**Six-axis industrial robot arm, floor-mounted**

**Who and why**
- For plants that handle, pack and weld parts up to 10 kg across a wide cell.
- They run and repair the arms themselves, so a standstill and its spare parts come out of their own budget.

**Performance**
- Payload 10 kg at the tool flange, plus 2 kg of equipment on the forearm.
- Reach 2010 mm, from the first axis to the wrist centre.
- Speeds of axes 1 to 6: 206, 206, 238, 480, 412 and 356 °/s.
- Load moments allowed on axes 4, 5 and 6: 16.8, 16.8 and 10 N m.
- At least 300° of turn about the base.
- Repeatability ±0.05 mm.

**Size and surroundings**
- Arm no heavier than 310 kg.
- Floor plate no larger than 450 mm square.
- Indoors, with dust and splashes: body IP54, wrist IP65.

**Must fit**
- Floor anchors: four M20 on a 340 mm square.
- Tools: ISO 9409-1-40, with a 50 mm spigot, a 25 mm recess, and seven M6 threads and a 6 mm dowel hole on a 40 mm circle.
- Existing control cabinet: one rectangular connector of size 24B. The cabinet supplies the motors with up to 230 V, and gives 24 V.

**Running and repair**
- No axis drops when the power fails.
- The arm knows its position after four weeks without supply.
- Running into an end of travel at full speed must not ruin a main structural part.
- Wearing parts of the wrist's drives are changed on the spot within an hour.

**Volume and cost**
- 500 a year.
- Works cost at most €9,000 for the arm, without cabinet.
- Processes and suppliers are open.

---

**What the shoulder has to carry**

The stretched arm sets the sizes. I take 200 mm from the first axis (J1) forward to the shoulder (J2), 800 mm to the elbow (J3), then a 150 mm offset and 999 mm to the wrist centre. That reaches 200 + 800 + √(999² + 150²) = 2010 mm. The offset lifts the J4 motor over the J3 motor; on one level they would collide.

With my mass estimates, J2 holds (58 kg × 0.35 m + 40 × 0.85 + 7 × 1.3 + 10 × 1.8 + 2 × 1.37 + 10 × 1.98) × 9.81 = about 1020 N m. The payload's centre is taken 171 mm from the wrist centre, where its 98 N make the 16.8 N m allowed. J3 holds about 280 N m in the same way.

A parallel linkage could bring the J3 motor and reducer down to the shoulder. They weigh 12.5 kg, so J2 would save 12.5 × 9.81 × 0.8 = 98 N m, a tenth of its load. The price is a rod, more bearings and less elbow travel. I keep the drive in the elbow and need no balancer.

The lower arm stands on one side only. The reducers' own main bearings carry the tilting moment, so a second cheek would add a casting and a bearing for nothing.

**Six drives**

J1 and J2 use the same 3 kW motor and the same cycloidal reducer, ratio 145.6, so the operator stocks one spare for both. It gives 9.5 N m × 145.6 × 0.8 = 1107 N m continuously, and the reducer bears 3060 N m in starts and stops. J2 has only about 8% in hand at full stretch. J1 carries no weight. It swings about 170 kg m², which 3060 N m brings to 206 °/s in about 0.2 s, leaving out the motor's own inertia.

J3 has a 1.5 kW motor and a ratio of 121. The reducer's rating limits it to 410 N m, against the 280 needed.

For J4 to J6 I use strain-wave units of ratio 50, which are light and have almost no backlash. After their first stages of 1.33, 1.5 and 1.67 they give 100, 33 and 18 N m, against 16.8, 16.8 and 10. At full speed the six motors turn at 4800 to 5330 rpm, and they allow 6000.

The J4 motor sits 63 mm beside the forearm's axis and drives through a spur pair, because the wrist's cables need the hollow middle. The pair's play is 0.16 mm at a 36 mm radius. Divided by 50 that is 0.09 mrad, or 0.01 mm at a flange 105 mm off the axis.

The J5 and J6 motors could stay at the elbow and drive through nested shafts. I put them in the wrist fork instead. Together they weigh 1.85 kg and cost J2 about 15 N m more there, while the shafts would fill the forearm and need more bevel gears. The J6 motor is 108 mm long and can't stand behind its reducer in a 107 mm housing. So it drives by belt to a cross shaft on the J5 axis, and from there through a mitre pair. Moving J5 therefore turns J6 a little, and the controller must take that out. Both belts are 9 mm wide and good for 160 N; the peaks pull 87 and 65 N.

**Getting the cables round J1**

A hollow J1 reducer would let the harness rise through the middle, but it costs more and needs an offset motor with another gear. The cost aim decides for a solid reducer with the motor on the axis. The harness then goes round it in a circular energy chain of 156 mm radius. That asks for a drum of about 400 mm diameter, which still fits a 405 mm floor plate.

From the turret a 30 mm conduit runs through the hollow lower arm to the elbow. Four leads go on through J4 and twist in the forearm. Plugs join the three lengths, so the conduit or the wrist's leads can be changed alone; the trunk in the base lies under the turret and is harder to reach. The cabinet's socket uses 54 of its 61 contacts.

**Iron below, aluminium beyond the elbow**

At 500 a year, sand casting suits the large parts: its patterns are cheap, and cores give hollow sections. Die-casting tools wouldn't pay back, and welded boxes would need many plates and stress relief. The mass limit leaves room for ductile iron in base, turret, lower arm and elbow, where stiffness counts and the levers are short.

Forearm, fork and tilt housing are A356. In iron they would weigh 2.6 times as much, 1.3 to 1.8 m out from J2, which has only about 90 N m to spare. The forearm narrows to about 85 mm with a 6 mm wall. There the payload and wrist bend it with about 83 N m; over 27,500 mm³ that is 3 MPa, and about 13 at J2's peak, against some 60 MPa that A356-T6 bears in fatigue, so strength doesn't size it.

The castings are machined only at seats, faces and holes. The lower arm's two pilots are bored in one holding, which keeps J2 and J3 parallel. Brackets, motor plates and the connector plate are cut by laser, gaskets are die-cut, and shafts and flange are turned. The J4 gears are hobbed and case-hardened. Motors, reducers, bearings, seals, belts and harness fittings are bought.

**Running into the ends**

On J1, a rib on the turret meets a finger of 25 mm S235 plate. The drive's peak puts 3060 / 0.217 = 14 kN on it, and 14.1 kN × 42 mm / 2817 mm³ = 210 MPa, just below the 225 MPa yield of S235 this thick. A faster blow should bend the finger and spare the castings. Two M16 screws hold it, and they are reached when the connector box is off. J3 has two sleeved steel pins that bend in the same way.

J2 has polyurethane buffers only. The arm meets the cable cover 3° behind them, so there is no room for a part that bends.

**Building and mending it**

The chain and trunk go into the base first. The turret comes down with its reducer, which is bolted from below. Then come the J1 motor, J2 reducer, lower arm, J2 motor and elbow. Forearm and wrist are built on the bench and bolted on as one. The wrist's leads are drawn in from the elbow while the fork is still empty, and its motors follow.

To change a belt, the operator takes off a side cover with eight screws, slackens the motor's plate and walks the belt off a pulley without flanges. Two lithium cells keep the encoders counting. Each has its own diode on the board, so that one can be changed while the other works. So far the model has only the bare board.

**Check against the brief**

- Payload: to be tested. By calculation J2 holds it with about 1020 of 1107 N m, but the masses are estimates and the margin is thin, so the load must be summed again from weighed parts.
- Reach: met, 2010 mm. With 995 mm from the offset to the wrist centre it would be missed by 4 mm. The flange reaches 2115 mm.
- Speeds: every motor stays below its 6000 rpm. Lifting the stretched arm at J2's full speed takes 1020 N m × 3.6 rad/s / 0.8 = 4.6 kW, more than the 3 kW motor gives continuously; to be tested. First its torque at 5000 rpm and its heating must be worked out; if the torque is too low or the heating too high, J2 needs a stronger motor.
- Wrist moments: met, with 100, 33 and 18 N m for 16.8, 16.8 and 10.
- Turn about the base: met, 340° for 300°.
- Repeatability: to be tested. At J2's peak the base's pedestal tilts by an estimated 0.4 mrad, or 0.8 mm at full reach, so the arm must settle before it places a part.
- Mass: met, 275 of 310 kg.
- Floor plate: met, 405 of 450 mm.
- IP54 and IP65: to be tested.
- Anchors and tool flange: met, with four 22 mm holes on a 340 mm square, and ISO 9409-1-40 with its 50 mm spigot and 25 mm recess.
- Connector: size 24B as asked, but its contacts must still be matched to the cabinet's.
- Holding without power: every motor has a brake. J2's must hold about 1020 / 145.6 = 7 N m; to be tested.
- Four weeks without supply: met once the cells are fitted. Six encoders at 0.1 mA draw 0.4 Ah, well within the 2.4 Ah or so of one AA lithium cell.
- Full-speed run-in: to be tested on J1 and J3, missed on J2 and J5. The controller must limit J2's speed near its ends, and J5 has no stop before its nose meets the fork. Before release both axes must get steel pins that bend, as on J3, give up some travel to make room for them, and stand a run-in at full speed. The pins' size, their seats and the travel they cost are still to be worked out. With the masses above, the stretched arm brings at least 123 kg m² × (3.6 rad/s)² / 2 = about 800 J to J2's ends, without the motor's share. The model still has the full travel on J2 and J5, and it lacks their steel pins.
- Wrist repair within an hour: to be tested.
- Cost: not costed; the parts must be priced against the €9,000. The solid J1 reducer, the same drive on J1 and J2, sand castings and laser-cut sheet serve it.

Two weak spots remain. The conduit's loop at the elbow may tighten to about 75 mm radius at the very ends of J3's travel. The least allowed is 3.05 × 30 = 92 mm, so the loop must be laid wider, and then it needs a flex test. J4 and J6 have no mechanical stops and rely on the controller. J4 must still get one, since an overrun would twist the wrist's leads.

design.py (build123d, millimetres) builds the pieces and their assembly, and ends with product, the parts list, where each made piece names the folder of its shop programs. Its other words: bodies: what moves as one, the first standing still; joins: how the copies of a body hold; joints: a tree, each at 0 in the pose drawn; couples: gears, screws, belts and cables; cables: drawn only; order: each copy with the way it comes from, and how far; show: about six seconds of the product at work; stands: false if it is held, hung or bolted down; mounted: what a wall, door or bench holds; yearly: how many are made in a year; spec: the ratings, loads, sizes and flows of such a product; drives: what moves each axis; tools: tool points with their payload; unit: two parts of one bought reducer or screw. Part 1 of 4:

FILE: design.py
"""Six-axis industrial robot arm: 10 kg payload, 2010 mm reach, 275 kg."""

import functools
import math
from typing import NamedTuple

from build123d import *


# ---------------------------------------------------------------- Skeleton
# The robot faces -x. The motors point to -y, and the lower arm lies on +y.
SHOULDER_AHEAD, SHOULDER_HEIGHT = 200, 512
ARM_LENGTH = 800
ELBOW_OFFSET = 150
FOREARM_LENGTH = 999
FLANGE_REACH = 105
ARM_LEAN, FOREARM_RISE = 35, 33.5

SHOULDER = Pos(-SHOULDER_AHEAD, 0, SHOULDER_HEIGHT)
ARM = SHOULDER * Rot(0, ARM_LEAN, 0)
ELBOW = ARM * Pos(0, 0, ARM_LENGTH) * Rot(0, FOREARM_RISE - ARM_LEAN, 0)
ROLL = ELBOW * Pos(0, 0, ELBOW_OFFSET)
WRIST = ROLL * Pos(-FOREARM_LENGTH, 0, 0)
HAND = WRIST * Rot(0, -FOREARM_RISE, 0)

# ---------------------------------------------------------------- Standards and features
DRAFT, BLEND = 1, 3
FIT = 0.04  # off the diameter of a spigot
RUN = 0.05  # radial play between the fixed and the moving part of a bought unit
BEARING_PRESS = 0.01  # off the diameter of a bearing's seat (K7)
LEAD = 0.5  # lead-in of seats and spigots
PITCH = {3: 0.5, 4: 0.7, 5: 0.8, 6: 1, 8: 1.25, 10: 1.5, 12: 1.75, 16: 2}
CLEAR = {3: 3.4, 4: 4.5, 5: 5.5, 6: 6.6, 8: 9, 10: 11, 12: 13.5, 16: 17.5}
HEAD = {3: (5.5, 2.5), 4: (7, 3), 5: (8.5, 4), 6: (10, 5), 8: (13, 6), 10: (16, 8), 12: (18, 10), 16: (24, 14)}  # ISO 4762: diameter, key
KEY = {8: (3, 1.2), 10: (3, 1.2), 14: (5, 2), 19: (6, 2.5), 22: (8, 3), 45: (8, 2)}  # DIN 6885: width (h9, in a JS9 keyway), height over the shaft
KEY_ROOM = 0.2
M8_WASHER = (8.4, 16, 1.6)  # ISO 7089
NOTCH, ZERO_PIN = 4, 6
WAYS = {"+x": (1, 0, 0), "-x": (-1, 0, 0), "+y": (0, 1, 0), "-y": (0, -1, 0), "+z": (0, 0, 1), "-z": (0, 0, -1)}
STANDING = (Align.CENTER, Align.CENTER, Align.MIN)
SIDES = (1, -1)


class Holes(NamedTuple):
    """Holes in a face whose normal points out of the metal. kind: drill, ream, tap or spot (flat-bottomed). sink: a countersink's diameter."""

    face: Plane
    at: list
    d: float
    depth: float
    kind: str = "drill"
    through: bool = False
    fine: float = 0
    sink: float = 0

    @property
    def pitch(self):
        return self.fine or PITCH[self.d]

    @property
    def core(self):
        return self.d - 0.2 if self.kind == "ream" else round(self.d - self.pitch + 0.01, 1)

    @property
    def core_depth(self):
        return self.depth + (0 if self.through else 3 * self.pitch if self.kind == "tap" else 1 if self.kind == "ream" else 0)

    def from_behind(self):
        return self._replace(face=flipped(self.face.offset(-self.depth)), at=[(u, -v) for u, v in self.at])

    def places(self, lift=0):
        return [Location(self.face) * Pos(u, v, lift) for u, v in self.at]


class Seat(NamedTuple):
    """A bored seat. Its floor reaches in to the diameter `inner`; without one it goes through."""

    face: Plane
    d: float
    depth: float
    inner: float = None
    lead: float = LEAD

    @property
    def floor(self):
        return self.face.offset(-self.depth)


class Notch(NamedTuple):
    """A zero mark, cut with its joint's seat: a key that drops into both notches of a joint sets it to zero. The face's x points out of the notch."""

    face: Plane
    length: float
    run: float = 6


def facing(way, x=0, y=0, z=0):
    return Plane((x, y, z), x_dir=(0, 1, 0) if way[1] == "x" else (1, 0, 0), z_dir=WAYS[way])


def radial(r, angle, z):
    """A level plane whose x points away from the z axis."""
    return Plane((*polar(r, angle), z), x_dir=(*polar(1, angle), 0), z_dir=(0, 0, 1))


def notch(way, outward, at, length, run=6):
    return Notch(Plane(at, x_dir=WAYS[outward], z_dir=WAYS[way]), length, run)


def flipped(plane):
    return Plane(plane.origin, x_dir=plane.x_dir, z_dir=-plane.z_dir)


def within(plane, frame):
    return Plane(frame * Location(plane))


def polar(r, angle):
    return r * math.cos(math.radians(angle)), r * math.sin(math.radians(angle))


def circle_of(pcd, count, start=0):
    return [polar(pcd / 2, start + 360 * k / count) for k in range(count)]


def corners(width, height, u=0, v=0):
    return [(u + i * width / 2, v + j * height / 2) for i, j in ((1, 1), (-1, 1), (-1, -1), (1, -1))]


def mirrored(half):
    return [*half, *((u, -v) for u, v in reversed(half) if v)]


def outline(plane, points, radius=0):
    area = sum(a[0] * b[1] - a[1] * b[0] for a, b in zip(points, [*points[1:], points[0]]))
    with BuildSketch(plane) as sketch:
        with BuildLine():
            Polyline(*points[::1 if area > 0 else -1], close=True)
        make_face()
        if radius:
            fillet(sketch.vertices(), radius)
    return sketch.sketch


def oblong(plane, width, height, radius=0, at=(0, 0)):
    return outline(plane, corners(width, height, *at), radius)


def disc(plane, d, at=((0, 0),)):
    with BuildSketch(plane) as sketch:
        with Locations(*at):
            Circle(d / 2)
    return sketch.sketch


def oval(plane, half_width, half_height):
    with BuildSketch(plane) as sketch:
        Ellipse(half_width, half_height)
    return sketch.sketch


def teardrop(plane, big, small, span):
    """Two circles, `span` apart along the plane's y, and the tangents between them."""
    turn = math.degrees(math.asin((big - small) / span))
    (a, b), (c, d) = polar(big, turn), polar(small, turn)
    with BuildSketch(plane) as sketch:
        with BuildLine():
            ThreePointArc((-a, b), (0, -big), (a, b))
            Line((a, b), (c, span + d))
            ThreePointArc((c, span + d), (0, span + small), (-c, span + d))
            Line((-c, span + d), (-a, b))
        make_face()
    return sketch.sketch


def push(sketch, plane, amount, mode=Mode.ADD, taper=0):
    extrude(sketch, amount=abs(amount), dir=plane.z_dir * math.copysign(1, amount), taper=taper, mode=mode)


def block(x, y, z, mode=Mode.ADD):
    with Locations((min(x), min(y), min(z))):
        Box(max(x) - min(x), max(y) - min(y), max(z) - min(z), align=Align.MIN, mode=mode)


def rod(plane, d, start, end, mode=Mode.ADD, at=((0, 0),)):
    with Locations(plane.offset(min(start, end))), Locations(*at):
        Cylinder(d / 2, abs(end - start), align=STANDING, mode=mode)


def turn(profile, plane=Plane.XY, mode=Mode.ADD, blend=None):
    """Revolves (radius, height) corners about the plane's normal. blend: {corner's number: radius}."""
    with BuildSketch(Plane(plane.origin, x_dir=plane.x_dir, z_dir=-plane.y_dir)) as section:
        with BuildLine():
            Polyline(*profile, close=True)
        make_face()
        for k, radius in (blend or {}).items():
            fillet(section.vertices().sort_by_distance(profile[k])[0], radius)
    revolve(section.sketch, Axis(plane.origin, plane.z_dir), mode=mode)


def sweep_round(profile, arc, mode=Mode.ADD):
    """Revolves (radius, height) corners about z, between two angles."""
    revolve(outline(Plane.XZ.rotated((0, 0, arc[0])), profile), Axis.Z, arc[1] - arc[0], mode=mode)


def bore(*features, stock=0):
    """Cuts holes, notches and seats. With stock, seats come as cast: smaller and shallower by that much."""
    for f in features:
        if isinstance(f, Holes):
            rod(f.face, f.d, -f.depth, 0, Mode.SUBTRACT, f.at)
            if f.core_depth > f.depth:
                rod(f.face, f.core, -f.core_depth, -f.depth, Mode.SUBTRACT, f.at)
            if f.sink:
                with Locations(*f.places(-f.sink / 2)):
                    Cone(0, f.sink / 2 + 1, f.sink / 2 + 1, align=STANDING, mode=Mode.SUBTRACT)
        elif isinstance(f, Notch):
            with BuildSketch(f.face.offset(1)) as slot:
                with Locations((f.run / 2, 0)):
                    SlotCenterToCenter(f.run, NOTCH)
            push(slot.sketch, f.face, -f.length - 1, Mode.SUBTRACT)
        elif stock:
            rod(f.face, f.d - 2 * stock, -f.depth + (-stock if f.inner is None else stock), 2 * stock, Mode.SUBTRACT)
        else:
            mouth = [(f.d / 2, -f.lead), (f.d / 2 + f.lead, 0)] if f.lead else [(f.d / 2, 0)]
            turn([(0, -f.depth), (f.d / 2, -f.depth), *mouth, (0, 0)], f.face, Mode.SUBTRACT)


def key(shaft, start, end, room=0, mode=Mode.ADD):
    """The parallel key of a shaft along z, on its +x side; with room, its keyway in the hub."""
    width, height = KEY[shaft]
    width -= 0 if room else FIT
    block((shaft / 2 - 1.5, shaft / 2 + height + room), (-width / 2, width / 2), (start, end), mode)


def keyed_bore(shaft, start, end):
    rod(Plane.XY, shaft, start, end, Mode.SUBTRACT)
    key(shaft, start, end, KEY_ROOM, Mode.SUBTRACT)


def half_tooth(module, teeth, radius, backlash):
    """Half the angle that an involute tooth of 20 degrees spans at this radius."""
    involute = lambda a: math.tan(a) - a
    pitch_radius, pressure = module * teeth / 2, math.radians(20)
    at = math.acos(min(1, pitch_radius * math.cos(pressure) / radius))
    return math.degrees((math.pi * module / 2 - backlash) / (2 * pitch_radius) + involute(pressure) - involute(at))


def toothed(plane, teeth, flank):
    """A wheel's outline from three (radius, half angle) points of a flank, root to tip. A tooth stands on +x."""
    with BuildSketch(plane) as sketch:
        with BuildLine():
            for k in range(teeth):
                mid = 360 * k / teeth
                up, down = ([polar(r, mid + s * a) for r, a in flank] for s in (-1, 1))
                ThreePointArc(*up)
                Line(up[-1], down[-1])
                ThreePointArc(*down)
                Line(down[0], polar(flank[0][0], mid + 360 / teeth - flank[0][1]))
        make_face()
    return sketch.sketch


def spur_teeth(module, teeth, start, end, backlash):
    radii = [module * (teeth / 2 + k) for k in (-1.25, 0, 1)]
    plane = Plane.XY.offset(start)
    push(toothed(plane, teeth, [(r, half_tooth(module, teeth, r, backlash)) for r in radii]), plane, end - start)


# ---------------------------------------------------------------- Servo motors (bought)
class Motor(NamedTuple):
    """The flange's face is z = 0 and the shaft points to +z. Plugs stand on +x: (z, y, diameter, reach, tail); or, with rear, on the encoder's end: (x, y, diameter, height, tail)."""

    frame: float
    flange: float
    spigot: float
    spigot_height: float
    pcd: float
    screw: int
    shaft: int
    shaft_length: float
    body: float
    length: float
    cap: float
    plugs: tuple
    end_thread: int = 0
    rear: bool = False
    bell_step: tuple = None  # the flutes are deeper toward the rear: length, depth

    @property
    def bolts(self):
        return circle_of(self.pcd, 4, 45)

    @property
    def wall(self):
        return self.frame / 10

    @property
    def stator(self):
        return -0.6 * self.body, -self.flange - 2

    @property
    def brake(self):
        return -self.body + self.wall, -0.65 * self.body

    @property
    def encoder(self):
        return -self.length + 5, -self.body - 3

    def plug(self, k):
        """The plane that a plug stands on, and its height."""
        u, y, _, reach, _ = self.plugs[k]
        if self.rear:
            return facing("-z", u, y, -self.length), reach
        root = (self.frame if u > -self.body else self.cap) / 2
        return facing("+x", root, y, u), reach - root

    def lead(self, k):
        """Where the cable leaves a plug, and its direction."""
        (foot, height), (*_, d, _, tail) = self.plug(k), self.plugs[k]
        if not tail:
            return foot.offset(height).origin, foot.z_dir
        return foot.offset(height - d / 2).origin + Vector(tail), Vector(tail).normalized()


MOTOR_130 = Motor(130, 13, 110, 6, 145, 8, 22, 55, 188, 229, 82, ((-170, -10, 29, 135, (0, -38, 0)), (-207, 20, 20, 76, None)), 6, bell_step=(44, 6))
MOTOR_100 = Motor(100, 11, 95, 3, 115, 8, 19, 45, 152, 187, 76, ((-120, 8, 21, 92, (0, 0, 38)), (-168, -16, 20, 74, (0, 0, 38))), 6)
MOTOR_80 = Motor(80, 8, 70, 3, 90, 6, 19, 35, 128, 153, 76, ((-50, 0, 13, 53, (0, -22, 0)), (-88, 0, 11, 52, (0, -22, 0))))
MOTOR_60 = Motor(60, 7, 50, 3, 70, 5, 14, 30, 84, 112, 42, ((3, -6, 11, 10, None), (-5, 6, 8, 10, None)), rear=True)
MOTOR_40 = Motor(40, 5, 30, 2.5, 46, 4, 8, 25, 82, 108, 30, ((6, 0, 9, 11, (9, 0, 0)), (-7, 0, 8, 11, (-9, 0, 0))), rear=True)
SHAFT_COLLAR = 5


@functools.cache
def make_motor(m):
    flute = m.bolts[0][0] - HEAD[m.screw][0] / 2 - 1
    side, bell = m.frame / 2, 0.1 * m.body
    with BuildPart() as motor:
        push(oblong(Plane.XY, m.frame, m.frame, m.frame / 14), Plane.XY, -m.flange)
        rod(Plane.XY, m.spigot - FIT, 0, m.spigot_height)
        quarter = [(side, flute - 2), (side - 2, flute), (flute + 2, flute), (flute, flute + 2), (flute, side - 2), (flute - 2, side)]
        fluted = [p for i, j, step in ((1, 1, 1), (-1, 1, -1), (-1, -1, 1), (1, -1, -1)) for p in [(i * u, j * v) for u, v in quarter][::step]]
        push(outline(Plane.XY.offset(-m.flange), fluted), Plane.XY, m.flange - m.body)
        if m.bell_step:
            length, depth = m.bell_step
            with BuildSketch(Plane.XY.offset(-m.body)) as steps:
                with GridLocations(2 * (flute - depth) + side, 2 * (flute - depth) + side, 2, 2):
                    RectangleRounded(side, side, depth)
            extrude(steps.sketch, amount=length, mode=Mode.SUBTRACT)
        with BuildSketch(Plane.XY.offset(bell - m.body)) as seam:
            Rectangle(m.frame + 2, m.frame + 2)
            Rectangle(m.frame - 1, m.frame - 1, mode=Mode.SUBTRACT)
        extrude(seam.sketch, amount=1, mode=Mode.SUBTRACT)
        push(oblong(Plane.XY.offset(-m.body), m.cap, m.cap, m.cap / 4.5), Plane.XY, m.body - m.length)
        fillet(motor.edges().group_by(Axis.Z)[0], m.frame / 50)
        rod(Plane.XY, HEAD[m.screw][0] + 1, -m.length, -m.body, Mode.SUBTRACT, m.bolts)
        for k, (*_, d, _, tail) in enumerate(m.plugs):
            foot, height = m.plug(k)
            rod(foot, d, -3, height - (d / 2 if tail else 0))
            if tail:
                knee = Plane(foot.offset(height - d / 2).origin, z_dir=tail)
                rod(knee, d + 1, -d / 2 - 1, Vector(tail).length / 2)
                rod(knee, 0.8 * d, 0, Vector(tail).length)
        bore(Holes(Plane.XY, m.bolts, CLEAR[m.screw], m.flange))
        rod(Plane.XY, 0.8 * m.frame, m.brake[0], m.stator[1], Mode.SUBTRACT)
        rod(Plane.XY, 0.7 * m.cap, *m.encoder, Mode.SUBTRACT)
        rod(Plane.XY, m.shaft + 4 + 2 * RUN, m.stator[1], m.spigot_height, Mode.SUBTRACT)
        rod(Plane.XY, m.shaft + 2 * RUN, m.encoder[1], m.brake[0], Mode.SUBTRACT)
    return motor.part


@functools.cache
def make_stator(m):
    with BuildPart() as stator:
        rod(Plane.XY, 0.8 * m.frame, *m.stator)
        rod(Plane.XY, 0.5 * m.frame + 1, *m.stator, Mode.SUBTRACT)
    return stator.part


@functools.cache
def make_brake(m):
    with BuildPart() as brake:
        rod(Plane.XY, 0.8 * m.frame, *m.brake)
        rod(Plane.XY, m.shaft + 4 + 2 * RUN, *m.brake, Mode.SUBTRACT)
    return brake.part


@functools.cache
def make_encoder(m):
    with BuildPart() as encoder:
        rod(Plane.XY, 0.7 * m.cap, m.encoder[0] + 2, m.encoder[1])
        rod(Plane.XY, m.shaft + 2 * RUN, m.encoder[1] - 9, m.encoder[1], Mode.SUBTRACT)
    return encoder.part


@functools.cache
def make_rotor(m):
    with BuildPart() as rotor:
        rod(Plane.XY, m.shaft, m.encoder[1] - 8, 0)
        rod(Plane.XY, m.shaft + 4, m.brake[0] + RUN, SHAFT_COLLAR)
        rod(Plane.XY, 0.5 * m.frame, m.stator[0], m.stator[1] - RUN)
        rod(Plane.XY, m.shaft - FIT / 2, SHAFT_COLLAR, m.shaft_length)
        chamfer(rotor.edges().group_by(Axis.Z)[-1], LEAD)
        key(m.shaft, SHAFT_COLLAR + 3, m.shaft_length - 3)
        if m.end_thread:
            bore(shaft_thread(m))
    return rotor.part


def shaft_thread(m):
    return Holes(Plane.XY.offset(m.shaft_length), [(0, 0)], m.end_thread, 16, "tap")


# ---------------------------------------------------------------- Cycloidal reducers (bought)
class Cycloid(NamedTuple):
    """The motor's side is z = 0, the output face z = length. gap: from the motor's flange to z = 0."""

    motor: Motor
    ratio: float
    gap: float
    outside: float
    pilot: float
    carrier: float
    flange: tuple
    case_length: float
    length: float
    case_pcd: float
    case_screw: int
    output_pcd: float
    output_screw: int
    cluster: tuple
    bore: float
    sleeve: float
    gear: float
    gear_end: float
    seal: tuple

    @property
    def case_bolts(self):
        return circle_of(self.case_pcd, 16, 11.25)

    @property
    def output_bolts(self):
        return mirrored_clusters(self.output_pcd, self.cluster)

    @property
    def dowel(self):
        return [(-self.output_pcd / 2, 0)]

    @property
    def threads(self):
        return Holes(Plane.XY.offset(self.length), self.output_bolts, self.output_screw, 20, "tap")

    @property
    def outlet(self):
        """Grease goes in on the motor's side, and leaves here after passing the gears, cranks and pins."""
        return Holes(self.threads.face, [(0, 0)], PLUG_THREAD, self.length - CARRIER_BORE, "tap", True, PLUG_PITCH)

    @property
    def o_ring(self):
        return self.pilot - 2 * O_RING_GROOVE[0], O_RING_CORD

    @property
    def races(self):
        return 2, self.case_length - 2 - RACE_WIDTH


def mirrored_clusters(pcd, cluster):
    return [polar(pcd / 2, 120 * k + a) for k in range(3) for a in cluster]


RV_125 = Cycloid(MOTOR_130, 145.6, 97, 221, 182, 160, (23, 47), 67, 80, 204, 10, 128, 12, (-33, -11, 11, 33), 32, 40, 30, 122, (55, 8))
RV_42 = Cycloid(MOTOR_100, 121, 41, 159, 130, 110, (20, 38), 55, 65, 148, 6, 84, 10, (-28, 0, 28), 34, 32, 26, 68, (45, 7))
RACE_WIDTH, CARRIER_BORE = 13, 42
O_RING_CORD, O_RING_GROOVE, O_RING_AT = 3, (2.5, 4.2), 12
DOWEL, DOWEL_HEIGHT, DOWEL_SHANK, SHANK_PRESS = 8, 10, (6, 9), 0.01  # a carrier's dowel, DIN 6321 C: its head, its shank, and what n6 adds to that
DIAMOND, DIAMOND_LAND, DIAMOND_FLANK = 7.99, 1.6, 30  # the head as ground (g6), the width of its two lands, and the angle of its flanks


@functools.cache
def make_cycloid_case(u):
    race, ring = u.carrier / 2 + 5, u.carrier / 2 + 0.5
    pilot, (low, high) = u.pilot / 2 - RUN, u.races
    with BuildPart() as case:
        turn([(race, 0), (pilot - 1, 0), (pilot, 1), (pilot, u.flange[0]), (u.outside / 2, u.flange[0]), (u.outside / 2, u.flange[1]), (pilot, u.flange[1]), (pilot, u.case_length),
              (race, u.case_length), (race, high), (ring, high), (ring, low + RACE_WIDTH), (race, low + RACE_WIDTH)])
        turn(corners(2 * O_RING_GROOVE[0], O_RING_GROOVE[1], u.pilot / 2, O_RING_AT), mode=Mode.SUBTRACT)
        bore(Holes(Plane.XY.offset(u.flange[1]), u.case_bolts, CLEAR[u.case_screw], u.flange[1] - u.flange[0]))
    return case.part


@functools.cache
def make_main_bearing(u):
    with BuildPart() as bearing:
        turn(corners(10 - RUN, RACE_WIDTH, (u.carrier + RUN) / 2, RACE_WIDTH / 2))
    return bearing.part


@functools.cache
def make_carrier(u):
    race, rim, (low, high) = u.carrier / 2 - 5, (u.carrier - FIT) / 2, u.races
    with BuildPart() as carrier:
        turn([(u.bore / 2, 0), (race, 0), (race, low + RACE_WIDTH + RUN), (rim, low + RACE_WIDTH + RUN), (rim, high - RUN), (race, high - RUN), (race, high + RACE_WIDTH + RUN),
              (rim, high + RACE_WIDTH + RUN), (rim, u.length - 1), (rim - 1, u.length), (0, u.length), (0, CARRIER_BORE), (u.bore / 2, CARRIER_BORE)])
        bore(u.threads, u.outlet, Holes(u.threads.face, u.dowel, DOWEL + FIT / 2, DOWEL_HEIGHT + 0.2))
    return carrier.part


@functools.cache
def make_input_gear(u):
    """Along z from the motor's flange."""
    m, neck = u.motor, u.motor.shaft_length + 5
    start = m.spigot_height + 2
    with BuildPart() as gear:
        turn([(0, start), (u.sleeve / 2, start), (u.sleeve / 2, neck - 2), (u.sleeve / 2 - 1, neck), (10, neck), (10, u.gear_end - 14), (u.gear / 2, u.gear_end - 14), (u.gear / 2, u.gear_end), (0, u.gear_end)])
        keyed_bore(m.shaft, start, m.shaft_length)
        rod(Plane.XY, CLEAR[m.end_thread], start, u.gear_end, Mode.SUBTRACT)
    return gear.part


@functools.cache
def make_lip_seal(shaft, outside, width):
    """DIN 3760; its open side looks to +z, toward the grease."""
    inner, outer = shaft / 2, outside / 2
    with BuildPart() as seal:
        turn([(outer, 0), (outer, width), (outer - 1.5, width), (outer - 1.5, 1.5), (inner + 2.5, 1.5), (inner + 2, width - 2), (inner, width - 2), (inner, width - 3), (inner + 1, 0)])
    return seal.part


@functools.cache
def make_o_ring(inside, cord):
    with BuildPart() as ring:
        Torus((inside + cord) / 2, cord / 2)
    return ring.part


class Seating(NamedTuple):
    """What a housing needs for a cycloidal reducer and its motor."""

    spigot: Seat
    seal: Seat
    passage: Seat
    motor_taps: Holes
    pilot: Seat
    case_taps: Holes


def seating(u, motor_face, wall, rim):
    """motor_face looks toward the reducer. wall: its thickness under the motor; rim: the depth of the seat for the reducer's pilot."""
    m, outward, land = u.motor, flipped(motor_face), motor_face.offset(u.gap + u.flange[0])
    spigot = Seat(outward, m.spigot, m.spigot_height + 1, u.seal[0])
    seal = Seat(spigot.floor, u.seal[0], u.seal[1] + 2, u.sleeve + 6)
    passage = Seat(seal.floor, u.sleeve + 6, wall - spigot.depth - seal.depth, lead=0)
    return Seating(spigot, seal, passage, Holes(outward, m.bolts, m.screw, 16, "tap"), Seat(land, u.pilot, rim, lead=1), Holes(land, u.case_bolts, u.case_screw, 1.5 * u.case_screw + 5, "tap"))


def flange_seats(u, face, mouth):
    """The skirt of the link that the carrier drives: room for the case's screws, for the case, and the pilot."""
    heads = u.flange[1] + u.case_screw + 5
    skirt = Seat(face, u.outside + 3, heads - mouth, u.pilot + 4, lead=0)
    collar = Seat(skirt.floor, u.pilot + 4, u.case_length + 4 - heads, u.carrier, lead=0)
    return skirt, collar, Seat(collar.floor, u.carrier, u.length - u.case_length - 4, u.output_pcd - 30)


# ---------------------------------------------------------------- Strain-wave units (bought)
class Wave(NamedTuple):
    """Half sections as (radius, z); the output looks to +z. seal: the output's lip seal (shaft, outside, width), flush with the case's end."""

    case: tuple
    bearing: tuple
    output: tuple
    generator: tuple
    shaft: int
    key: tuple
    seal: tuple

    @property
    def seal_place(self):
        return Pos(0, 0, max(z for _, z in self.case)) * Rot(180, 0, 0)


WAVE_RATIO = 50
J4_CASE_RING, J4_CASE_GROOVE = (82, 2), 1.5  # in the case's back, inside its screws
# The J4 unit has two crossed-roller bearings, 22 apart, whose raceways are ground in its case and its output: 32 rollers of 10 on a pitch circle of 104, C0 44 kN each.
# Together they allow 900 N m. The forearm tilts them with 190 N m at rest, 450 in a start to full speed, and 820 at the most, at the peak of J2.
# The hollow shaft ends in a cone to DIN 3760, on which the lip of its seal opens.
J4_BEARINGS_AT = (15, 37)
J4_WAVE = Wave(
    case=((22.55, 0), (41, 0), (41, J4_CASE_GROOVE), (43.8, J4_CASE_GROOVE), (43.8, 0), (62, 0), (62.98, 1), (62.98, 61), (60, 61), (60, 37), (53, 37), (53, 31), (60, 31), (60, 15), (41, 15), (41, 4), (22.55, 4)),
    bearing=((44.05, 0), (60, 0), (60, 16), (44.05, 16)),
    output=((38, 5), (39.5, 5), (39.5, 36), (40.5, 36), (40.5, 15.5), (44, 15.5), (44, 31.05), (51, 31.05), (51, 36.95), (44, 36.95), (44, 53.05), (50, 53.05), (50, 62),
            (72.5, 62), (74, 63.5), (74, 68), (72, 70), (54.98, 70), (54.98, 73), (54, 74), (22.55, 74), (22.55, 35), (38, 35)),
    generator=((18, -46), (20.5, -46), (22.49, -40), (22.49, -4), (25, -4), (25, -0.05), (22.5, -0.05), (22.5, 4.05), (30, 4.05), (30, 5), (37.5, 5), (37.5, 18), (22.5, 18), (22.5, 72), (18, 72)),
    shaft=45, key=(-28, -6), seal=(100, 120, 7))
J5_WAVE = Wave(
    case=((5.05, -7), (43, -7), (43, 0), (34.98, 0), (34.98, 27), (34, 28), (31, 28), (31, 12), (27, 12), (27, -2), (5.05, -2)),
    bearing=((22.05, 12), (31, 12), (31, 22), (22.05, 22)),
    output=((24.5, 0), (26.5, 0), (26.5, 11.95), (22, 11.95), (22, 22.05), (25, 22.05), (25, 28.5), (29.98, 28.5), (29.98, 34), (29, 35), (0, 35), (0, 10.5), (24.5, 10.5)),
    generator=((0, -19.5), (4.99, -19.5), (4.99, -8), (7, -8), (7, -7.05), (5, -7.05), (5, -1.95), (10, -1.95), (10, 1), (24, 1), (24, 10), (0, 10)),
    shaft=10, key=(-18.5, -9.5), seal=(50, 62, 5))
J6_WAVE = Wave(
    case=((5.05, -31), (30, -31), (30.98, -30), (30.98, 0), (43, 0), (43, 7), (29, 7), (29, -9), (26, -9), (26, -26), (5.05, -26)),
    bearing=((20.05, -9), (29, -9), (29, 1), (20.05, 1)),
    output=((23.5, -24), (25.5, -24), (25.5, -9.05), (20, -9.05), (20, 1.05), (22.5, 1.05), (22.5, 7.5), (35, 7.5), (35, 18), (15, 18), (15, 15), (0, 15), (0, -12), (23.5, -12)),
    generator=((0, -60), (4.99, -60), (4.99, -44), (7, -44), (7, -31.05), (5, -31.05), (5, -25.95), (10, -25.95), (10, -23), (23, -23), (23, -14), (0, -14)),
    shaft=10, key=(-58, -46), seal=(45, 58, 5))
WAVE_FLANGE, WAVE_BOLTS = 7, circle_of(78, 12, 15)
J4_CASE, J4_FLANGE, J4_PILOT = 126, (62, 70), 110
J4_CASE_BOLTS = circle_of(106, 8, 22.5)
J4_OUTPUT_BOLTS = circle_of(136, 12, 15)
J5_LENGTH, J5_OUTPUT_BOLTS = 35, circle_of(26, 6)
J6_LENGTH, J6_OUTPUT_BOLTS = 18, circle_of(60, 16, 11.25)
J4_CASE_TAPS = Holes(facing("-z"), J4_CASE_BOLTS, 6, 11, "tap")
J5_OUTPUT_TAPS = Holes(Plane.XY.offset(J5_LENGTH), J5_OUTPUT_BOLTS, 6, 10, "tap")
J5_PIN, J5_PIN_AT = (5, 10), [(22, 0)]
J5_OUTPUT_DOWEL = Holes(J5_OUTPUT_TAPS.face, J5_PIN_AT, J5_PIN[0] + FIT / 2, J5_PIN[1] / 2 + 0.2)
J5_SHAFT_TAP = Holes(facing("-z", z=J5_WAVE.generator[0][1]), [(0, 0)], 4, 9, "tap")
J6_OUTPUT_TAPS = Holes(Plane.XY.offset(J6_LENGTH), J6_OUTPUT_BOLTS, 3, 6.5, "tap")
J6_CASE_SINKS = Holes(Plane.XY.offset(WAVE_FLANGE), WAVE_BOLTS, 6, 3.5, "spot")


def make_turned(profile, *holes, keyed=None):
    with BuildPart() as part:
        turn(profile)
        if keyed:
            key(keyed.shaft, *keyed.key)
        bore(*holes)
    return part.part


# ---------------------------------------------------------------- Standard parts
@functools.cache
def make_screw(d, length):
    """ISO 4762"""
    head, socket = HEAD[d]
    tip = min(0.12 * d, 0.6)
    with BuildPart() as screw:
        turn([(0, -length), (d / 2 - tip, -length), (d / 2, tip - length), (d / 2, 0), (head / 2, 0), (head / 2, 0.9 * d), (0.45 * head, d), (0, d)])
        with BuildSketch(Plane.XY.offset(d)):
            RegularPolygon(socket / 2, 6, major_radius=False)
        extrude(amount=-0.55 * d, mode=Mode.SUBTRACT)
    return screw.part


@functools.cache
def make_button_screw(d, length):
    """ISO 7380"""
    with BuildPart() as screw:
        turn([(0, -length), (0.38 * d, -length), (d / 2, 0.12 * d - length), (d / 2, 0), (0.95 * d, 0), (0.95 * d, 0.08 * d), (0.86 * d, 0.22 * d), (0.4 * d, 0.55 * d), (0, 0.55 * d)])
        with BuildSketch(Plane.XY.offset(0.55 * d)):
            RegularPolygon(0.31 * d, 6, major_radius=False)
        extrude(amount=-0.33 * d, mode=Mode.SUBTRACT)
    return screw.part


GASKET, FOAM = 1, 1.5  # closed-cell foam, squeezed by a third
COVER_SCREW, COVER_SCREW_SHOULDER, COVER_SCREW_HEAD = 4, 5, (7.5, 2)


@functools.cache
def make_shoulder_screw(cover, thread):
    """Its shoulder seats on metal, and so sets the squeeze of the gasket under a cover of this thickness. Its thread starts at z = 0."""
    r, shoulder, head, under = COVER_SCREW / 2, COVER_SCREW_SHOULDER / 2, COVER_SCREW_HEAD[0] / 2, GASKET + cover
    top = under + COVER_SCREW_HEAD[1]
    with BuildPart() as screw:
        turn([(0, -thread), (r - LEAD, -thread), (r, LEAD - thread), (r, 0), (shoulder, 0), (shoulder, under), (head, under), (head, top - LEAD), (head - LEAD, top), (0, top)])
        with BuildSketch(Plane.XY.offset(top)):
            RegularPolygon(1.25, 6, major_radius=False)
        extrude(amount=-2, mode=Mode.SUBTRACT)
    return screw.part


@functools.cache
def make_set_screw(d, length):
    """ISO 4026"""
    with BuildPart() as screw:
        turn([(0, -length), (0.35 * d, -length), (d / 2, 0.15 * d - length), (d / 2, 0), (0, 0)])
        with BuildSketch():
            RegularPolygon(d / 4, 6, major_radius=False)
        extrude(amount=-0.4 * d, mode=Mode.SUBTRACT)
    return screw.part


@functools.cache
def make_dowel(d, length):
    """ISO 2338"""
    with BuildPart() as pin:
        Cylinder(d / 2, length, align=STANDING)
        chamfer(pin.edges().filter_by(GeomType.CIRCLE), LEAD)
    return pin.part


@functools.cache
def make_diamond_pin():
    """DIN 6321 C, with its shoulder at z = 0. The pilot centres a carrier, and this pin only clocks it. It is pressed in with its lands, on y, across the radius, along which its hole may then be 0.07 out."""
    shank, length = (DOWEL_SHANK[0] + SHANK_PRESS) / 2, DOWEL_SHANK[1]
    with BuildPart() as pin:
        turn([(0, -length), (shank - LEAD, -length), (shank, LEAD - length), (shank, 0), (DIAMOND / 2, 0), (DIAMOND / 2, DOWEL_HEIGHT - 2 * LEAD), (DIAMOND / 2 - LEAD, DOWEL_HEIGHT), (0, DOWEL_HEIGHT)])
        land = math.sqrt(DIAMOND**2 - DIAMOND_LAND**2) / 2
        for side in SIDES:
            relief = mirrored([(side * (DIAMOND_LAND / 2 + land * math.tan(math.radians(DIAMOND_FLANK))), 0), (side * DIAMOND_LAND / 2, land), (side * DOWEL, land)])
            extrude(outline(Plane.XY, relief), amount=DOWEL_HEIGHT, mode=Mode.SUBTRACT)
    return pin.part


@functools.cache
def make_ring(inside, outside, width):
    """A washer, a sleeve or a bearing's ring."""
    with BuildPart() as ring:
        turn(corners((outside - inside) / 2, width, (outside + inside) / 4, width / 2))
    return ring.part


PLUG_THREAD, PLUG_PITCH, PLUG_LENGTH, PLUG_SINK, PLUG_SUNK = 10, 1, 8, 16, 1


@functools.cache
def make_grease_plug():
    """DIN 906"""
    with BuildPart() as plug:
        rod(Plane.XY, PLUG_THREAD, -PLUG_LENGTH, 0)
        with BuildSketch():
            RegularPolygon(2.5, 6, major_radius=False)
        extrude(amount=-4, mode=Mode.SUBTRACT)
    return plug.part


def grease_port(face, depth):
    return Holes(face, [(0, 0)], PLUG_THREAD, depth, "tap", True, PLUG_PITCH, PLUG_SINK)


GREASE_TUBE, FITTING = 8, (14, 16)  # across flats, height


@functools.cache
def make_grease_fitting():
    with BuildPart() as fitting:
        with BuildSketch():
            RegularPolygon(FITTING[0] / 2, 6, major_radius=False)
        extrude(amount=FITTING[1])
        rod(Plane.XY, PLUG_THREAD, -PLUG_LENGTH, 0)
        rod(Plane.XY, GREASE_TUBE - 2, -PLUG_LENGTH, FITTING[1], Mode.SUBTRACT)
    return fitting.part


# The controller brakes each axis short of its stop. The buffers take an overrun at jog speed. Behind those of J1 and J3 stand a finger and two pins of mild steel, which bend
# under a run-in at full speed, and are then changed. J2 has buffers alone, since the arm meets the cable cover 3 degrees behind them; its speed near the ends is the controller's to limit.
J1_BUFFER, BUFFER_STUD = (25, 10), (6, 8)
BUFFER, BUFFER_FOOT = (48, 18, 20), 4  # of J2
BUFFER_BOLTS = Holes(Plane.XY.offset(BUFFER_FOOT), [(side * 15, 0) for side in SIDES], CLEAR[5], BUFFER_FOOT)


@functools.cache
def make_j1_buffer():
    with BuildPart() as buffer:
        rod(Plane.XY, J1_BUFFER[0], 0, J1_BUFFER[1])
        fillet(buffer.edges().group_by(Axis.Z)[-1], 2)
        rod(Plane.XY, BUFFER_STUD[0], -BUFFER_STUD[1], 0)
    return buffer.part


@functools.cache
def make_buffer():
    with BuildPart() as buffer:
        Box(*BUFFER, align=STANDING)
        fillet(buffer.edges().group_by(Axis.Z)[-1], 2)
        bore(BUFFER_BOLTS, Holes(Plane.XY.offset(BUFFER[2]), BUFFER_BOLTS.at, 9, BUFFER[2] - BUFFER_FOOT))
    return buffer.part


# ---------------------------------------------------------------- Harness fittings
CONDUIT, TRUNK = 30, 24
SADDLE_SHEET, SADDLE_WIDTH, SADDLE_BEND, SADDLE_SPAN, SADDLE_FOOT = 1.5, 16, 1.5, 56, 36
SADDLE_PAD, SADDLE_SCREW, SADDLE_GRIP = 22, 5, 0.5


@functools.cache
def make_saddle(d):
    """It presses a harness of this diameter onto its pad."""
    t, inner = SADDLE_SHEET, d / 2
    with BuildPart() as saddle:
        with BuildSketch(Plane.XZ):
            with BuildLine():
                half = [(inner + t / 2, d - SADDLE_GRIP + t / 2), (inner + t / 2, t / 2), (SADDLE_FOOT, t / 2)]
                FilletPolyline(*((-u, v) for u, v in reversed(half)), *half, radius=SADDLE_BEND + t / 2)
            trace(line_width=t)
        extrude(amount=SADDLE_WIDTH / 2, both=True)
        bore(Holes(Plane.XY.offset(t), SADDLE_HOLES, CLEAR[SADDLE_SCREW], t))
    return saddle.part


SADDLE_HOLES = [(s * SADDLE_SPAN / 2, 0) for s in SIDES]


def saddle_taps(face):
    return Holes(face, SADDLE_HOLES, SADDLE_SCREW, 9, "tap")


def saddle_pad(face, height, mode=Mode.ADD):
    push(oblong(face, SADDLE_SPAN + SADDLE_PAD, SADDLE_PAD, 8), face, -height, mode)


CLIP_WIDTH, CLIP_BAND, CLIP_OFFSET, CLIPS = 12, 1.5, 7, (18, 14)
GLAND_HOLE, GLAND_FLANGE, GLAND_BODY = 56, (78, 6), (46, 20)  # the hole passes the socket's wired insert, end first
GLAND_BOLTS = circle_of(68, 4, 45)
LUG_RING, LUG_BARREL = (5.3, 10, 1), (7.5, 5, 14)  # the barrel: offset, diameter, top
SPLITTER, SPLITTER_EAR, SPLITTER_PORTS = (46, 40, 68), 5, (29, 59, 10)  # the ports: heights of harness and leads, and the leads' offset
GROMMET, GROMMET_LENGTH, GROMMET_COLLAR, GROMMET_RIB = 29, 14, (34, 3), (1.5, 0.4)  # the ribs: height as fitted, and squeeze
WRIST_LEADS = ((7, -6, 1), (5, -6, -6), (7, 1, -6), (5, 7, 7))  # power and encoder lead of J5 and of J6: diameter, y and z in the grommets
CONDUIT_PLUG, WRIST_PLUG = (44, 24, 40, 1.5), (30, 22, 27, 1)  # diameter, length, and the thread and pitch of the coupling
COUPLING = 8
ELBOW_SPLITTER, ELBOW_PORT, ELBOW_SPLITTER_EAR = (44, 56, 38), 17, 3  # the port: the conduit's height
WRIST_PLUG_AT = (-12, 21)  # on the elbow splitter's back: across, height
TAILS = ((8, 18, 9), (5, 18, 20), (7, 8.5, 9), (5, 8.5, 20))  # power and encoder lead of J3 and of J4 beside it: diameter, across, height
# The J1 energy chain runs from its anchor on the base's floor to its driver under the turret's deck. A trough holds each run at both sides. The upper run hangs between
# driver and bend over 310 at the most; when it is longer, it lies on a shelf in that part of the drum which the bend never reaches.
CHAIN_RADIUS, CHAIN_RUNS, CHAIN_LINK, CHAIN_WALL = 156, (52, 199), (42, 32), 3  # the heights of its lower and upper run; a link's width and height
CHAIN_END, LOOP, TRUNK_GRIP = -100, -228, -72  # where the chain is fast to base and turret, where it turns back on itself (the bend travels half as far as J1), and where a saddle grips the trunk
CHAIN_BED, CHAIN_FOOT = 8, 4.5  # the floor of troughs and end brackets, and what is left of it under their sunk screws
TROUGH_ARC, TROUGH_HEIGHT, TROUGH_BOLTS = (-320, -116), 38, [polar(CHAIN_RADIUS, a) for a in (-90, -30, 30, 90)]
SHELF_ARC, SHELF, SHELF_GAP, SHELF_RAMP, SHELF_BOLTS = (-62, 34), 13, 4, (24, 6), [polar(CHAIN_RADIUS, a) for a in (-48, -14, 20)]  # the driver passes in the gap; the ramps: length, drop
END_LINK = 30


def clip_centre(d):
    return d / 2 + CLIP_OFFSET, d / 2 + CLIP_BAND


def make_clip(d):
    """DIN 3016: its screw stands on the origin, and the leads run along x."""
    loop = facing("+x", 0, *clip_centre(d))
    with BuildPart() as clip:
        rod(loop, d + 2 * CLIP_BAND, -CLIP_WIDTH / 2, CLIP_WIDTH / 2)
        block((-CLIP_WIDTH / 2, CLIP_WIDTH / 2), (-CLIP_WIDTH / 2, loop.origin.Y + 1), (0, CLIP_BAND))
        rod(loop, d, -CLIP_WIDTH, CLIP_WIDTH, Mode.SUBTRACT)
        bore(Holes(Plane.XY.offset(CLIP_BAND), [(0, 0)], CLEAR[SADDLE_SCREW], CLIP_BAND))
    return clip.part


def clip_tap(face):
    return Holes(face, [(0, 0)], SADDLE_SCREW, 8, "tap")


def make_gland():
    """Its two halves close round the trunk."""
    with BuildPart() as gland:
        rod(Plane.XY, GLAND_FLANGE[0], 0, GLAND_FLANGE[1])
        rod(Plane.XY, GLAND_BODY[0], 0, GLAND_BODY[1])
        fillet(gland.edges().group_by(Axis.Z)[-1], 4)
        rod(Plane.XY, TRUNK + 0.2, 0, GLAND_BODY[1], Mode.SUBTRACT)
        bore(Holes(Plane.XY.offset(GLAND_FLANGE[1]), GLAND_BOLTS, CLEAR[4], GLAND_FLANGE[1]))
    return gland.part


def sunk_screws(points, top):
    bore(Holes(Plane.XY.offset(top), points, CLEAR[SADDLE_SCREW], top), Holes(Plane.XY.offset(top), points, 2 * SADDLE_SCREW, top - CHAIN_FOOT))


@functools.cache
def make_chain_trough():
    inner, outer = (CHAIN_RADIUS + side * (CHAIN_LINK[0] / 2 + 1) for side in (-1, 1))
    wall, half = CHAIN_WALL - 1, (TROUGH_ARC[1] - TROUGH_ARC[0]) / 2
    with BuildPart() as trough:
        sweep_round([(inner - wall, 0), (outer + wall, 0), (outer + wall, TROUGH_HEIGHT), (outer, TROUGH_HEIGHT), (outer, CHAIN_BED), (inner, CHAIN_BED), (inner, TROUGH_HEIGHT), (inner - wall, TROUGH_HEIGHT)], (-half, half))
        sunk_screws(TROUGH_BOLTS, CHAIN_BED)
    return trough.part


def make_chain_shelf():
    with BuildPart() as shelf:
        sweep_round(corners(CHAIN_LINK[0], SHELF, CHAIN_RADIUS, SHELF / 2), SHELF_ARC)
        for angle, side in zip(SHELF_ARC, SIDES):
            end = Plane.YZ.rotated((0, 0, angle)).offset(CHAIN_RADIUS)
            extrude(outline(end, [(0, SHELF - SHELF_RAMP[1]), (side * SHELF_RAMP[0], SHELF), (0, SHELF)]), amount=CHAIN_LINK[0], both=True, mode=Mode.SUBTRACT)
        sunk_screws(SHELF_BOLTS, SHELF)
    return shelf.part


@functools.cache
def make_chain_end():
    """An end link on its bracket. The other links move with the trunk"""
    link = facing("+x", z=CHAIN_BED + CHAIN_LINK[1] / 2)
    with BuildPart() as end:
        push(oblong(Plane.XY, 2 * SADDLE_FOOT, CHAIN_LINK[0], 5), Plane.XY, CHAIN_BED)
        block((-END_LINK / 2, END_LINK / 2), (-CHAIN_LINK[0] / 2, CHAIN_LINK[0] / 2), (0, CHAIN_BED + CHAIN_LINK[1]))
        extrude(oblong(link, *(size - 2 * CHAIN_WALL for size in CHAIN_LINK), 2), amount=END_LINK, both=True, mode=Mode.SUBTRACT)
        sunk_screws(SADDLE_HOLES, CHAIN_BED)
    return end.part


def make_earth_lug():
    offset, d, top = LUG_BARREL
    with BuildPart() as lug:
        rod(Plane.XY, LUG_RING[1], 0, LUG_RING[2])
        block((LUG_RING[1] / 2 - 0.5, LUG_RING[1] / 2 + 1), (-1.5, 1.5), (0, top / 2))
        rod(Plane.XY, d, top / 3, top, at=[(offset, 0)])
        rod(Plane.XY, LUG_RING[0], 0, top, Mode.SUBTRACT)
    return lug.part


def coupling(face, plug):
    return Holes(face, [(0, 0)], plug[2], COUPLING + 2, "tap", True, plug[3])


CONDUIT_COUPLING = coupling(facing("+y", 0, SPLITTER[1] / 2, SPLITTER_PORTS[0]), CONDUIT_PLUG)
WRIST_COUPLING = coupling(facing("+x", ELBOW_SPLITTER[0] / 2, *WRIST_PLUG_AT), WRIST_PLUG)


def make_splitter():
    """The trunk ends in it, potted: its cores part into the leads of J1 and J2 and the socket for the conduit. It passes the slot in the turret's deck."""
    with BuildPart() as splitter:
        push(oblong(Plane.XY, *SPLITTER[:2], 3), Plane.XY, SPLITTER[2])
        fillet(splitter.edges().group_by(Axis.Z)[-1], 2)
        push(oblong(Plane.XY, 2 * SADDLE_FOOT, SADDLE_WIDTH, 5), Plane.XY, SPLITTER_EAR)
        bore(Holes(Plane.XY.offset(SPLITTER_EAR), SADDLE_HOLES, CLEAR[SADDLE_SCREW], SPLITTER_EAR), CONDUIT_COUPLING)
    return splitter.part


def make_round_plug(d, length, thread, _):
    with BuildPart() as plug:
        rod(Plane.XY, d, 0, length)
        chamfer(plug.edges().group_by(Axis.Z)[-1], 1)
        rod(Plane.XY, thread, -COUPLING, 0)
    return plug.part


def make_elbow_splitter():
    """The conduit ends in it, potted: its cores part into the leads of J3 and J4 and the socket for the wrist's leads."""
    with BuildPart() as splitter:
        push(oblong(Plane.XY, *ELBOW_SPLITTER[:2], 2), Plane.XY, ELBOW_SPLITTER[2])
        push(oblong(Plane.XY, 2 * SADDLE_FOOT, SADDLE_WIDTH, 5), Plane.XY, ELBOW_SPLITTER_EAR)
        bore(Holes(Plane.XY.offset(ELBOW_SPLITTER_EAR), SADDLE_HOLES, CLEAR[SADDLE_SCREW], ELBOW_SPLITTER_EAR), WRIST_COUPLING)
    return splitter.part


@functools.cache
def make_grommet():
    """It is split, closes a bore round the four leads to the wrist, and grips them."""
    root, crest = GROMMET / 2 - GROMMET_RIB[0], GROMMET / 2 + GROMMET_RIB[1]
    ribs = [corner for z in (-GROMMET_LENGTH, 1 - GROMMET_LENGTH / 2) for corner in ((root, z), (crest, z + 3), (root, z + 4))]
    with BuildPart() as grommet:
        turn([(0, -GROMMET_LENGTH), *ribs, (root, 0), (GROMMET_COLLAR[0] / 2, 0), (GROMMET_COLLAR[0] / 2, GROMMET_COLLAR[1]), (0, GROMMET_COLLAR[1])])
        for d, *place in WRIST_LEADS:
            rod(Plane.XY, d + 0.1, -GROMMET_LENGTH, GROMMET_COLLAR[1], Mode.SUBTRACT, [tuple(place)])
    return grommet.part


# ---------------------------------------------------------------- Base
PLATE, PLATE_THICKNESS, PLATE_CORNER = 405, 21, 8
FOOT_GAP, FOOT_HEIGHT = 164, 4
DRUM_RADIUS, DRUM_TOP, DRUM_WALL, DRUM_FLOOR, DRUM_BLEND = 201.5, 218, 11, 28, 4
NECK_FACE, NECK_WIDTH, NECK_TOP = 204, 228, 152
NECK_WINDOW, WINDOW_MIDDLE, NECK_MIDDLE = (172, 70), 74, 79
PEDESTAL, PEDESTAL_ROOM, PEDESTAL_WEB, PEDESTAL_FACE, PEDESTAL_TOP = 184, 158, 68, 88, 94
STOP_SEAT, STOP_BACKING = facing("+x", NECK_FACE, 0, 138), 28  # the J1 stop is screwed to the neck's face, where the wall is this thick
STOP_PLATE, STOP_FOOT, STOP_FINGER = 25, (84, 40), ((26, 20), (18, 46), (18, 71))  # the finger: width and height, from the screws
# The floor and ten gussets tie the pedestal to drum and feet: J2's peak tilts it by 0.4 mrad.
GUSSETS, GUSSET, GUSSET_TOE = 10, 14, (129, 36)  # the toe: radius and top, inside the chain
ANCHORS = Holes(Plane.XY.offset(PLATE_THICKNESS), corners(340, 340), 22, PLATE_THICKNESS, through=True)
ANCHOR_SPOTS = Holes(ANCHORS.face, ANCHORS.at, 38, 2, "spot")
SMALL_HOLES = (362, 280)
BASE_PINS = Holes(ANCHORS.face, corners(*SMALL_HOLES), 9, PLATE_THICKNESS, through=True, sink=10)

# For four eye bolts DIN 580 M10, by which the folded robot is lifted. They stand 28 from the drum, and an eye sweeps 22.5 as it is screwed in
EYE_TAPS = Holes(ANCHORS.face, corners(*SMALL_HOLES[::-1]), 10, PLATE_THICKNESS, "tap", True, sink=11)
J1_PILOT = Seat(Plane.XY.offset(PEDESTAL_TOP), RV_125.carrier, PEDESTAL_TOP - PEDESTAL_FACE, RV_125.output_pcd - 30)
J1_SPOTS = Holes(facing("-z", z=PEDESTAL_WEB), RV_125.output_bolts, 21, 2, "spot")
J1_BOLTS = Holes(J1_PILOT.floor, RV_125.output_bolts, CLEAR[12], PEDESTAL_FACE - PEDESTAL_WEB, through=True)
J1_DOWEL = Holes(J1_PILOT.floor, RV_125.dowel, DOWEL_SHANK[0], DOWEL_SHANK[1] + 1, "ream")
NECK_TAPS = Holes(facing("+x", NECK_FACE, 0, NECK_MIDDLE), corners(198, 98), 6, 13, "tap")
STOP_TAPS = Holes(STOP_SEAT, [(side * 24, 0) for side in SIDES], 16, STOP_BACKING, "tap", True)
STOP_BOLTS = Holes(Plane.XY.offset(STOP_PLATE), STOP_TAPS.at, CLEAR[STOP_TAPS.d], STOP_PLATE, through=True)
J1_BUFFER_TAP = Holes(facing("+x", STOP_FINGER[-1][0] / 2, STOP_FINGER[-1][1] - 12, STOP_PLATE / 2), [(0, 0)], BUFFER_STUD[0], STOP_FINGER[-1][0], "tap", True)
J1_BUFFERS = [J1_BUFFER_TAP, J1_BUFFER_TAP.from_behind()]
DRAIN = 10
BASE_DRAIN = Holes(facing("-z", 150, 0, FOOT_HEIGHT), [(0, 0)], DRAIN, DRUM_FLOOR - FOOT_HEIGHT, through=True)
EARTH_ANGLE, EARTH_HEIGHT = -44, 174  # 10 under the path of the turret's rib, with the strap's lug on it
EARTH_TAP = Holes(Plane((*polar(DRUM_RADIUS - 2, EARTH_ANGLE), EARTH_HEIGHT), z_dir=(*polar(1, EARTH_ANGLE), 0)), [(0, 0)], 8, DRUM_WALL + 3, "tap", True)  # its boss is left bare for the bonding strap
TROUGH_TAPS = Holes(radial(0, sum(TROUGH_ARC) / 2, DRUM_FLOOR), TROUGH_BOLTS, SADDLE_SCREW, 10, "tap")
ANCHOR_TAPS = Holes(radial(CHAIN_RADIUS, CHAIN_END, DRUM_FLOOR).rotated((0, 0, 90)), SADDLE_HOLES, SADDLE_SCREW, 10, "tap")
LEDGE = (CHAIN_RADIUS - CHAIN_LINK[0] / 2, 10)  # under the chain's shelf: inner radius, thickness
SHELF_TAPS = Holes(Plane.XY.offset(CHAIN_RUNS[1] - CHAIN_LINK[1] / 2 - SHELF_GAP - SHELF), SHELF_BOLTS, SADDLE_SCREW, LEDGE[1], "tap", True)
J1_ZERO_BOSS = (15, 20)
J1_ZERO = Holes(Plane.XY.offset(DRUM_TOP), [polar(190, 135)], ZERO_PIN, 10, "ream")  # a pin through the turret's deck drops into it at zero
J1_OUTLET = Holes(facing("-y", 185, NECK_WINDOW[0] / 2, 64), [(0, 0)], PLUG_THREAD, (NECK_WIDTH - NECK_WINDOW[0]) / 2 + 1, "tap", True, PLUG_PITCH)  # the reducer's grease is piped to it
J1_OUTLET_PORT = J1_OUTLET.from_behind()._replace(sink=PLUG_THREAD + 3)
TUBE_WAY = Holes(facing("+x", PEDESTAL / 2, 0, 46), [(0, 0)], GREASE_TUBE + 2, (PEDESTAL - PEDESTAL_ROOM) / 2 + 1, through=True)
BASE_SADDLE = radial(150, TRUNK_GRIP, CHAIN_RUNS[0] - TRUNK / 2)
SLOPE = math.tan(math.radians(DRAFT))


def base_body(stock=0):
    with BuildPart() as body:
        foot = Plane.XY.offset(-stock)
        turn([(0, -stock), (PLATE, -stock), (PLATE, PLATE_THICKNESS), (DRUM_RADIUS - SLOPE * PLATE_THICKNESS, PLATE_THICKNESS), (DRUM_RADIUS - SLOPE * DRUM_TOP, DRUM_TOP), (0, DRUM_TOP)], blend={3: DRUM_BLEND})
        push(oblong(foot, PLATE + 0.4, PLATE + 0.4, PLATE_CORNER), foot, DRUM_TOP + stock, Mode.INTERSECT, DRAFT)
        neck = Plane.XY.offset(FOOT_HEIGHT)
        push(outline(neck, mirrored([(120, NECK_WIDTH / 2 + 2), (NECK_FACE + 6, NECK_WIDTH / 2 + 2)])), neck, NECK_TOP - FOOT_HEIGHT, taper=DRAFT)
        block((NECK_FACE + stock, PLATE), (-NECK_WIDTH, NECK_WIDTH), (0, NECK_TOP), Mode.SUBTRACT)
        rod(EARTH_TAP.face, 17, -6, 0)
    return body.part


def base_room(stock=0):
    """The ring that the harness loops in, the window to the connector box, and the hollow under the pedestal."""
    inside = DRUM_RADIUS - DRUM_WALL
    with BuildPart() as room:
        turn([(0, PEDESTAL_TOP), (PEDESTAL / 2, PEDESTAL_TOP), (PEDESTAL / 2, DRUM_FLOOR), (inside, DRUM_FLOOR), (inside - 3.5, DRUM_TOP), (inside - 5, DRUM_TOP + 25), (0, DRUM_TOP + 25)], blend={2: 6, 3: 6})
        window = facing("+x", 150, 0, WINDOW_MIDDLE)
        push(oblong(window, *NECK_WINDOW, 12), window, NECK_FACE - 150 + 30)
        for k in range(GUSSETS):
            web = Plane.XZ.rotated((0, 0, 360 * (k + 0.5) / GUSSETS))
            heel, toe = PEDESTAL / 2 - 4, GUSSET_TOE[0]
            extrude(outline(web, [(heel, DRUM_FLOOR - 4), (toe, DRUM_FLOOR - 4), GUSSET_TOE, (heel, PEDESTAL_TOP - 1)]), amount=GUSSET / 2, both=True, mode=Mode.SUBTRACT)
        sweep_round(corners(DRUM_RADIUS - LEDGE[0], LEDGE[1], (DRUM_RADIUS + LEDGE[0]) / 2, SHELF_TAPS.face.origin.Z - LEDGE[1] / 2), SHELF_ARC, Mode.SUBTRACT)
        block((NECK_FACE - STOP_BACKING, DRUM_RADIUS), [side * STOP_FOOT[0] / 2 for side in SIDES], (STOP_SEAT.origin.Z - STOP_FOOT[1] / 2, SHELF_TAPS.face.origin.Z - 1), Mode.SUBTRACT)
        saddle_pad(BASE_SADDLE, 17, Mode.SUBTRACT)
        rod(J1_ZERO.face, J1_ZERO_BOSS[0], -J1_ZERO_BOSS[1], 0, Mode.SUBTRACT, J1_ZERO.at)
        rod(J1_PILOT.face, J1_PILOT.d - 2 * stock, stock - J1_PILOT.depth, 1)
        rod(Plane.XY, J1_PILOT.inner, PEDESTAL_WEB - 1, PEDESTAL_TOP)
        turn([(0, -25), (PEDESTAL_ROOM / 2, -25), (PEDESTAL_ROOM / 2, PEDESTAL_WEB), (0, PEDESTAL_WEB)], blend={2: 3})
        for u, v in ((PLATE + 30, FOOT_GAP), (FOOT_GAP, PLATE + 30)):
            block((-u / 2, u / 2), (-v / 2, v / 2), (-25, FOOT_HEIGHT))
    return room.part


def make_base():
    with BuildPart() as base:
        add(base_body())
        add(base_room(), mode=Mode.SUBTRACT)
        bore(J1_PILOT, ANCHOR_SPOTS, ANCHORS, BASE_PINS, EYE_TAPS, J1_SPOTS, J1_BOLTS, J1_DOWEL, J1_ZERO, NECK_TAPS, STOP_TAPS)
        bore(BASE_DRAIN, EARTH_TAP, saddle_taps(BASE_SADDLE), TROUGH_TAPS, ANCHOR_TAPS, SHELF_TAPS, J1_OUTLET_PORT, TUBE_WAY)
    return base.part


def make_j1_stop():
    """The turret's rib meets its finger."""
    half, foot = (size / 2 for size in STOP_FOOT)
    side = [(half, -foot), (half, foot), *((width / 2, height) for width, height in STOP_FINGER)]
    with BuildPart() as stop:
        with BuildSketch() as blank:
            with BuildLine():
                Polyline(*side, *((-u, v) for u, v in reversed(side)), close=True)
            make_face()
            fillet(blank.vertices().filter_by(lambda v: v.Y < STOP_FINGER[-1][1] - 1), 8)
        extrude(amount=STOP_PLATE)
        bore(STOP_BOLTS, J1_BUFFER_TAP)
    return stop.part


# ---------------------------------------------------------------- Connector box
BOX_FLARE, BOX_REAR, BOX_WIDTH, BOX_HEIGHT, BOX_WALL, BOX_FLANGE = 231, 317, 284, 146, 5, 10
BOX_RIM, BOX_OPENING, BOX_REBATE = 13, (254, 110, 6), (270, 124, 12)  # width, height, corner
PANEL = 4
BOX_FRONT, BOX_BACK = NECK_TAPS.face, facing("+x", BOX_REAR, 0, NECK_MIDDLE)
BOX_BOLTS = Holes(BOX_FRONT.offset(BOX_FLANGE), NECK_TAPS.at, CLEAR[6], BOX_FLANGE, through=True)
BOX_RING = (7, 1.5)  # round each screw to the base
BOX_RING_SEATS = Holes(flipped(BOX_FRONT), NECK_TAPS.at, 10.5, 1.15, "spot")
BOX_TAPS = Holes(BOX_BACK, corners(268, 132) + corners(90, 132), 4, 9, "tap")
GASKET_SEAT, PANEL_FACE = BOX_BACK.offset(-GASKET), BOX_BACK.offset(PANEL)
# Bulkhead housing of size 24B (holes 130 x 35) with six modules: the phases of J1 and of J2 (3 x 40 A each), of J3 and J4 (6 x 16 A), of J5 and J6 (12 x 10 A),
# the brakes (12 x 10 A) and the encoders (25 x 4 A). Earth and screens go by its frame.
SOCKET_AT, SOCKET_WINDOW, SOCKET_DEPTH = (-64, -22), (112, 36), 10
SOCKET_FLANGE, SOCKET_HOOD, SOCKET_INSERT = (140, 45, 4), (120, 43, 28), (104, 34, 36)
SOCKET_MODULES, MODULE_WIDTH = ((1, 3, 6), (1, 3, 6), (2, 3, 4), (2, 6, 2.5), (2, 6, 2.5), (5, 5, 1.5)), 14.6  # columns, rows, contact
SOCKET_LEVER = (52, 68, 18, 46, 57, 4)  # from the middle: pivot and grip; their heights; width, thickness
SOCKET_HOLES = corners(130, 35)
SOCKET_BOLTS = [(u + SOCKET_AT[0], v + SOCKET_AT[1]) for u, v in SOCKET_HOLES]
BOX_RECESS, BOX_RECESS_FLOOR = ((231, 88), (248, 76)), 117  # round the J1 stop and its screws: x and width
GLAND_AT, BOX_FRONT_WALL = (-52, -9), 8
GLAND_SPOT = Seat(BOX_BOLTS.face.shift_origin(BOX_BOLTS.face.from_local_coords(GLAND_AT)), GLAND_FLANGE[0] + 2, BOX_FLANGE - BOX_FRONT_WALL, GLAND_HOLE, lead=0)
GLAND_WAY = Seat(GLAND_SPOT.floor, GLAND_HOLE, BOX_FRONT_WALL, lead=0)
GLAND_TAPS = Holes(GLAND_SPOT.floor, GLAND_BOLTS, 4, BOX_FRONT_WALL, "tap", True)
LUG_SPOT = Holes(BOX_BOLTS.face, [(-4, -44)], 16, GLAND_SPOT.depth, "spot")
LUG_TAP = Holes(BOX_FRONT.offset(BOX_FRONT_WALL), LUG_SPOT.at, 5, BOX_FRONT_WALL, "tap", True)
LID_AT, LID, LID_WINDOW = (68, 0), (118, 112, 2), (96, 88)
LID_BOLTS = corners(106, 98)
BOARD, BOARD_BOLTS, BOARD_PLUG, STANDOFF = (88, 80, 1.6), corners(78, 70), (0, -32), (4.2, 8)
STANDOFF_HOLES = Holes(Plane.XY.offset(LID[2]), BOARD_BOLTS, STANDOFF[0], LID[2], through=True)
STANDOFF_TAP = Holes(Plane.XY.offset(STANDOFF[1]), [(0, 0)], 3, 4, "tap")
CELLS_AT, CELL_PEGS = (24, 4), (23.2, 6, 2.6)  # two AA holders
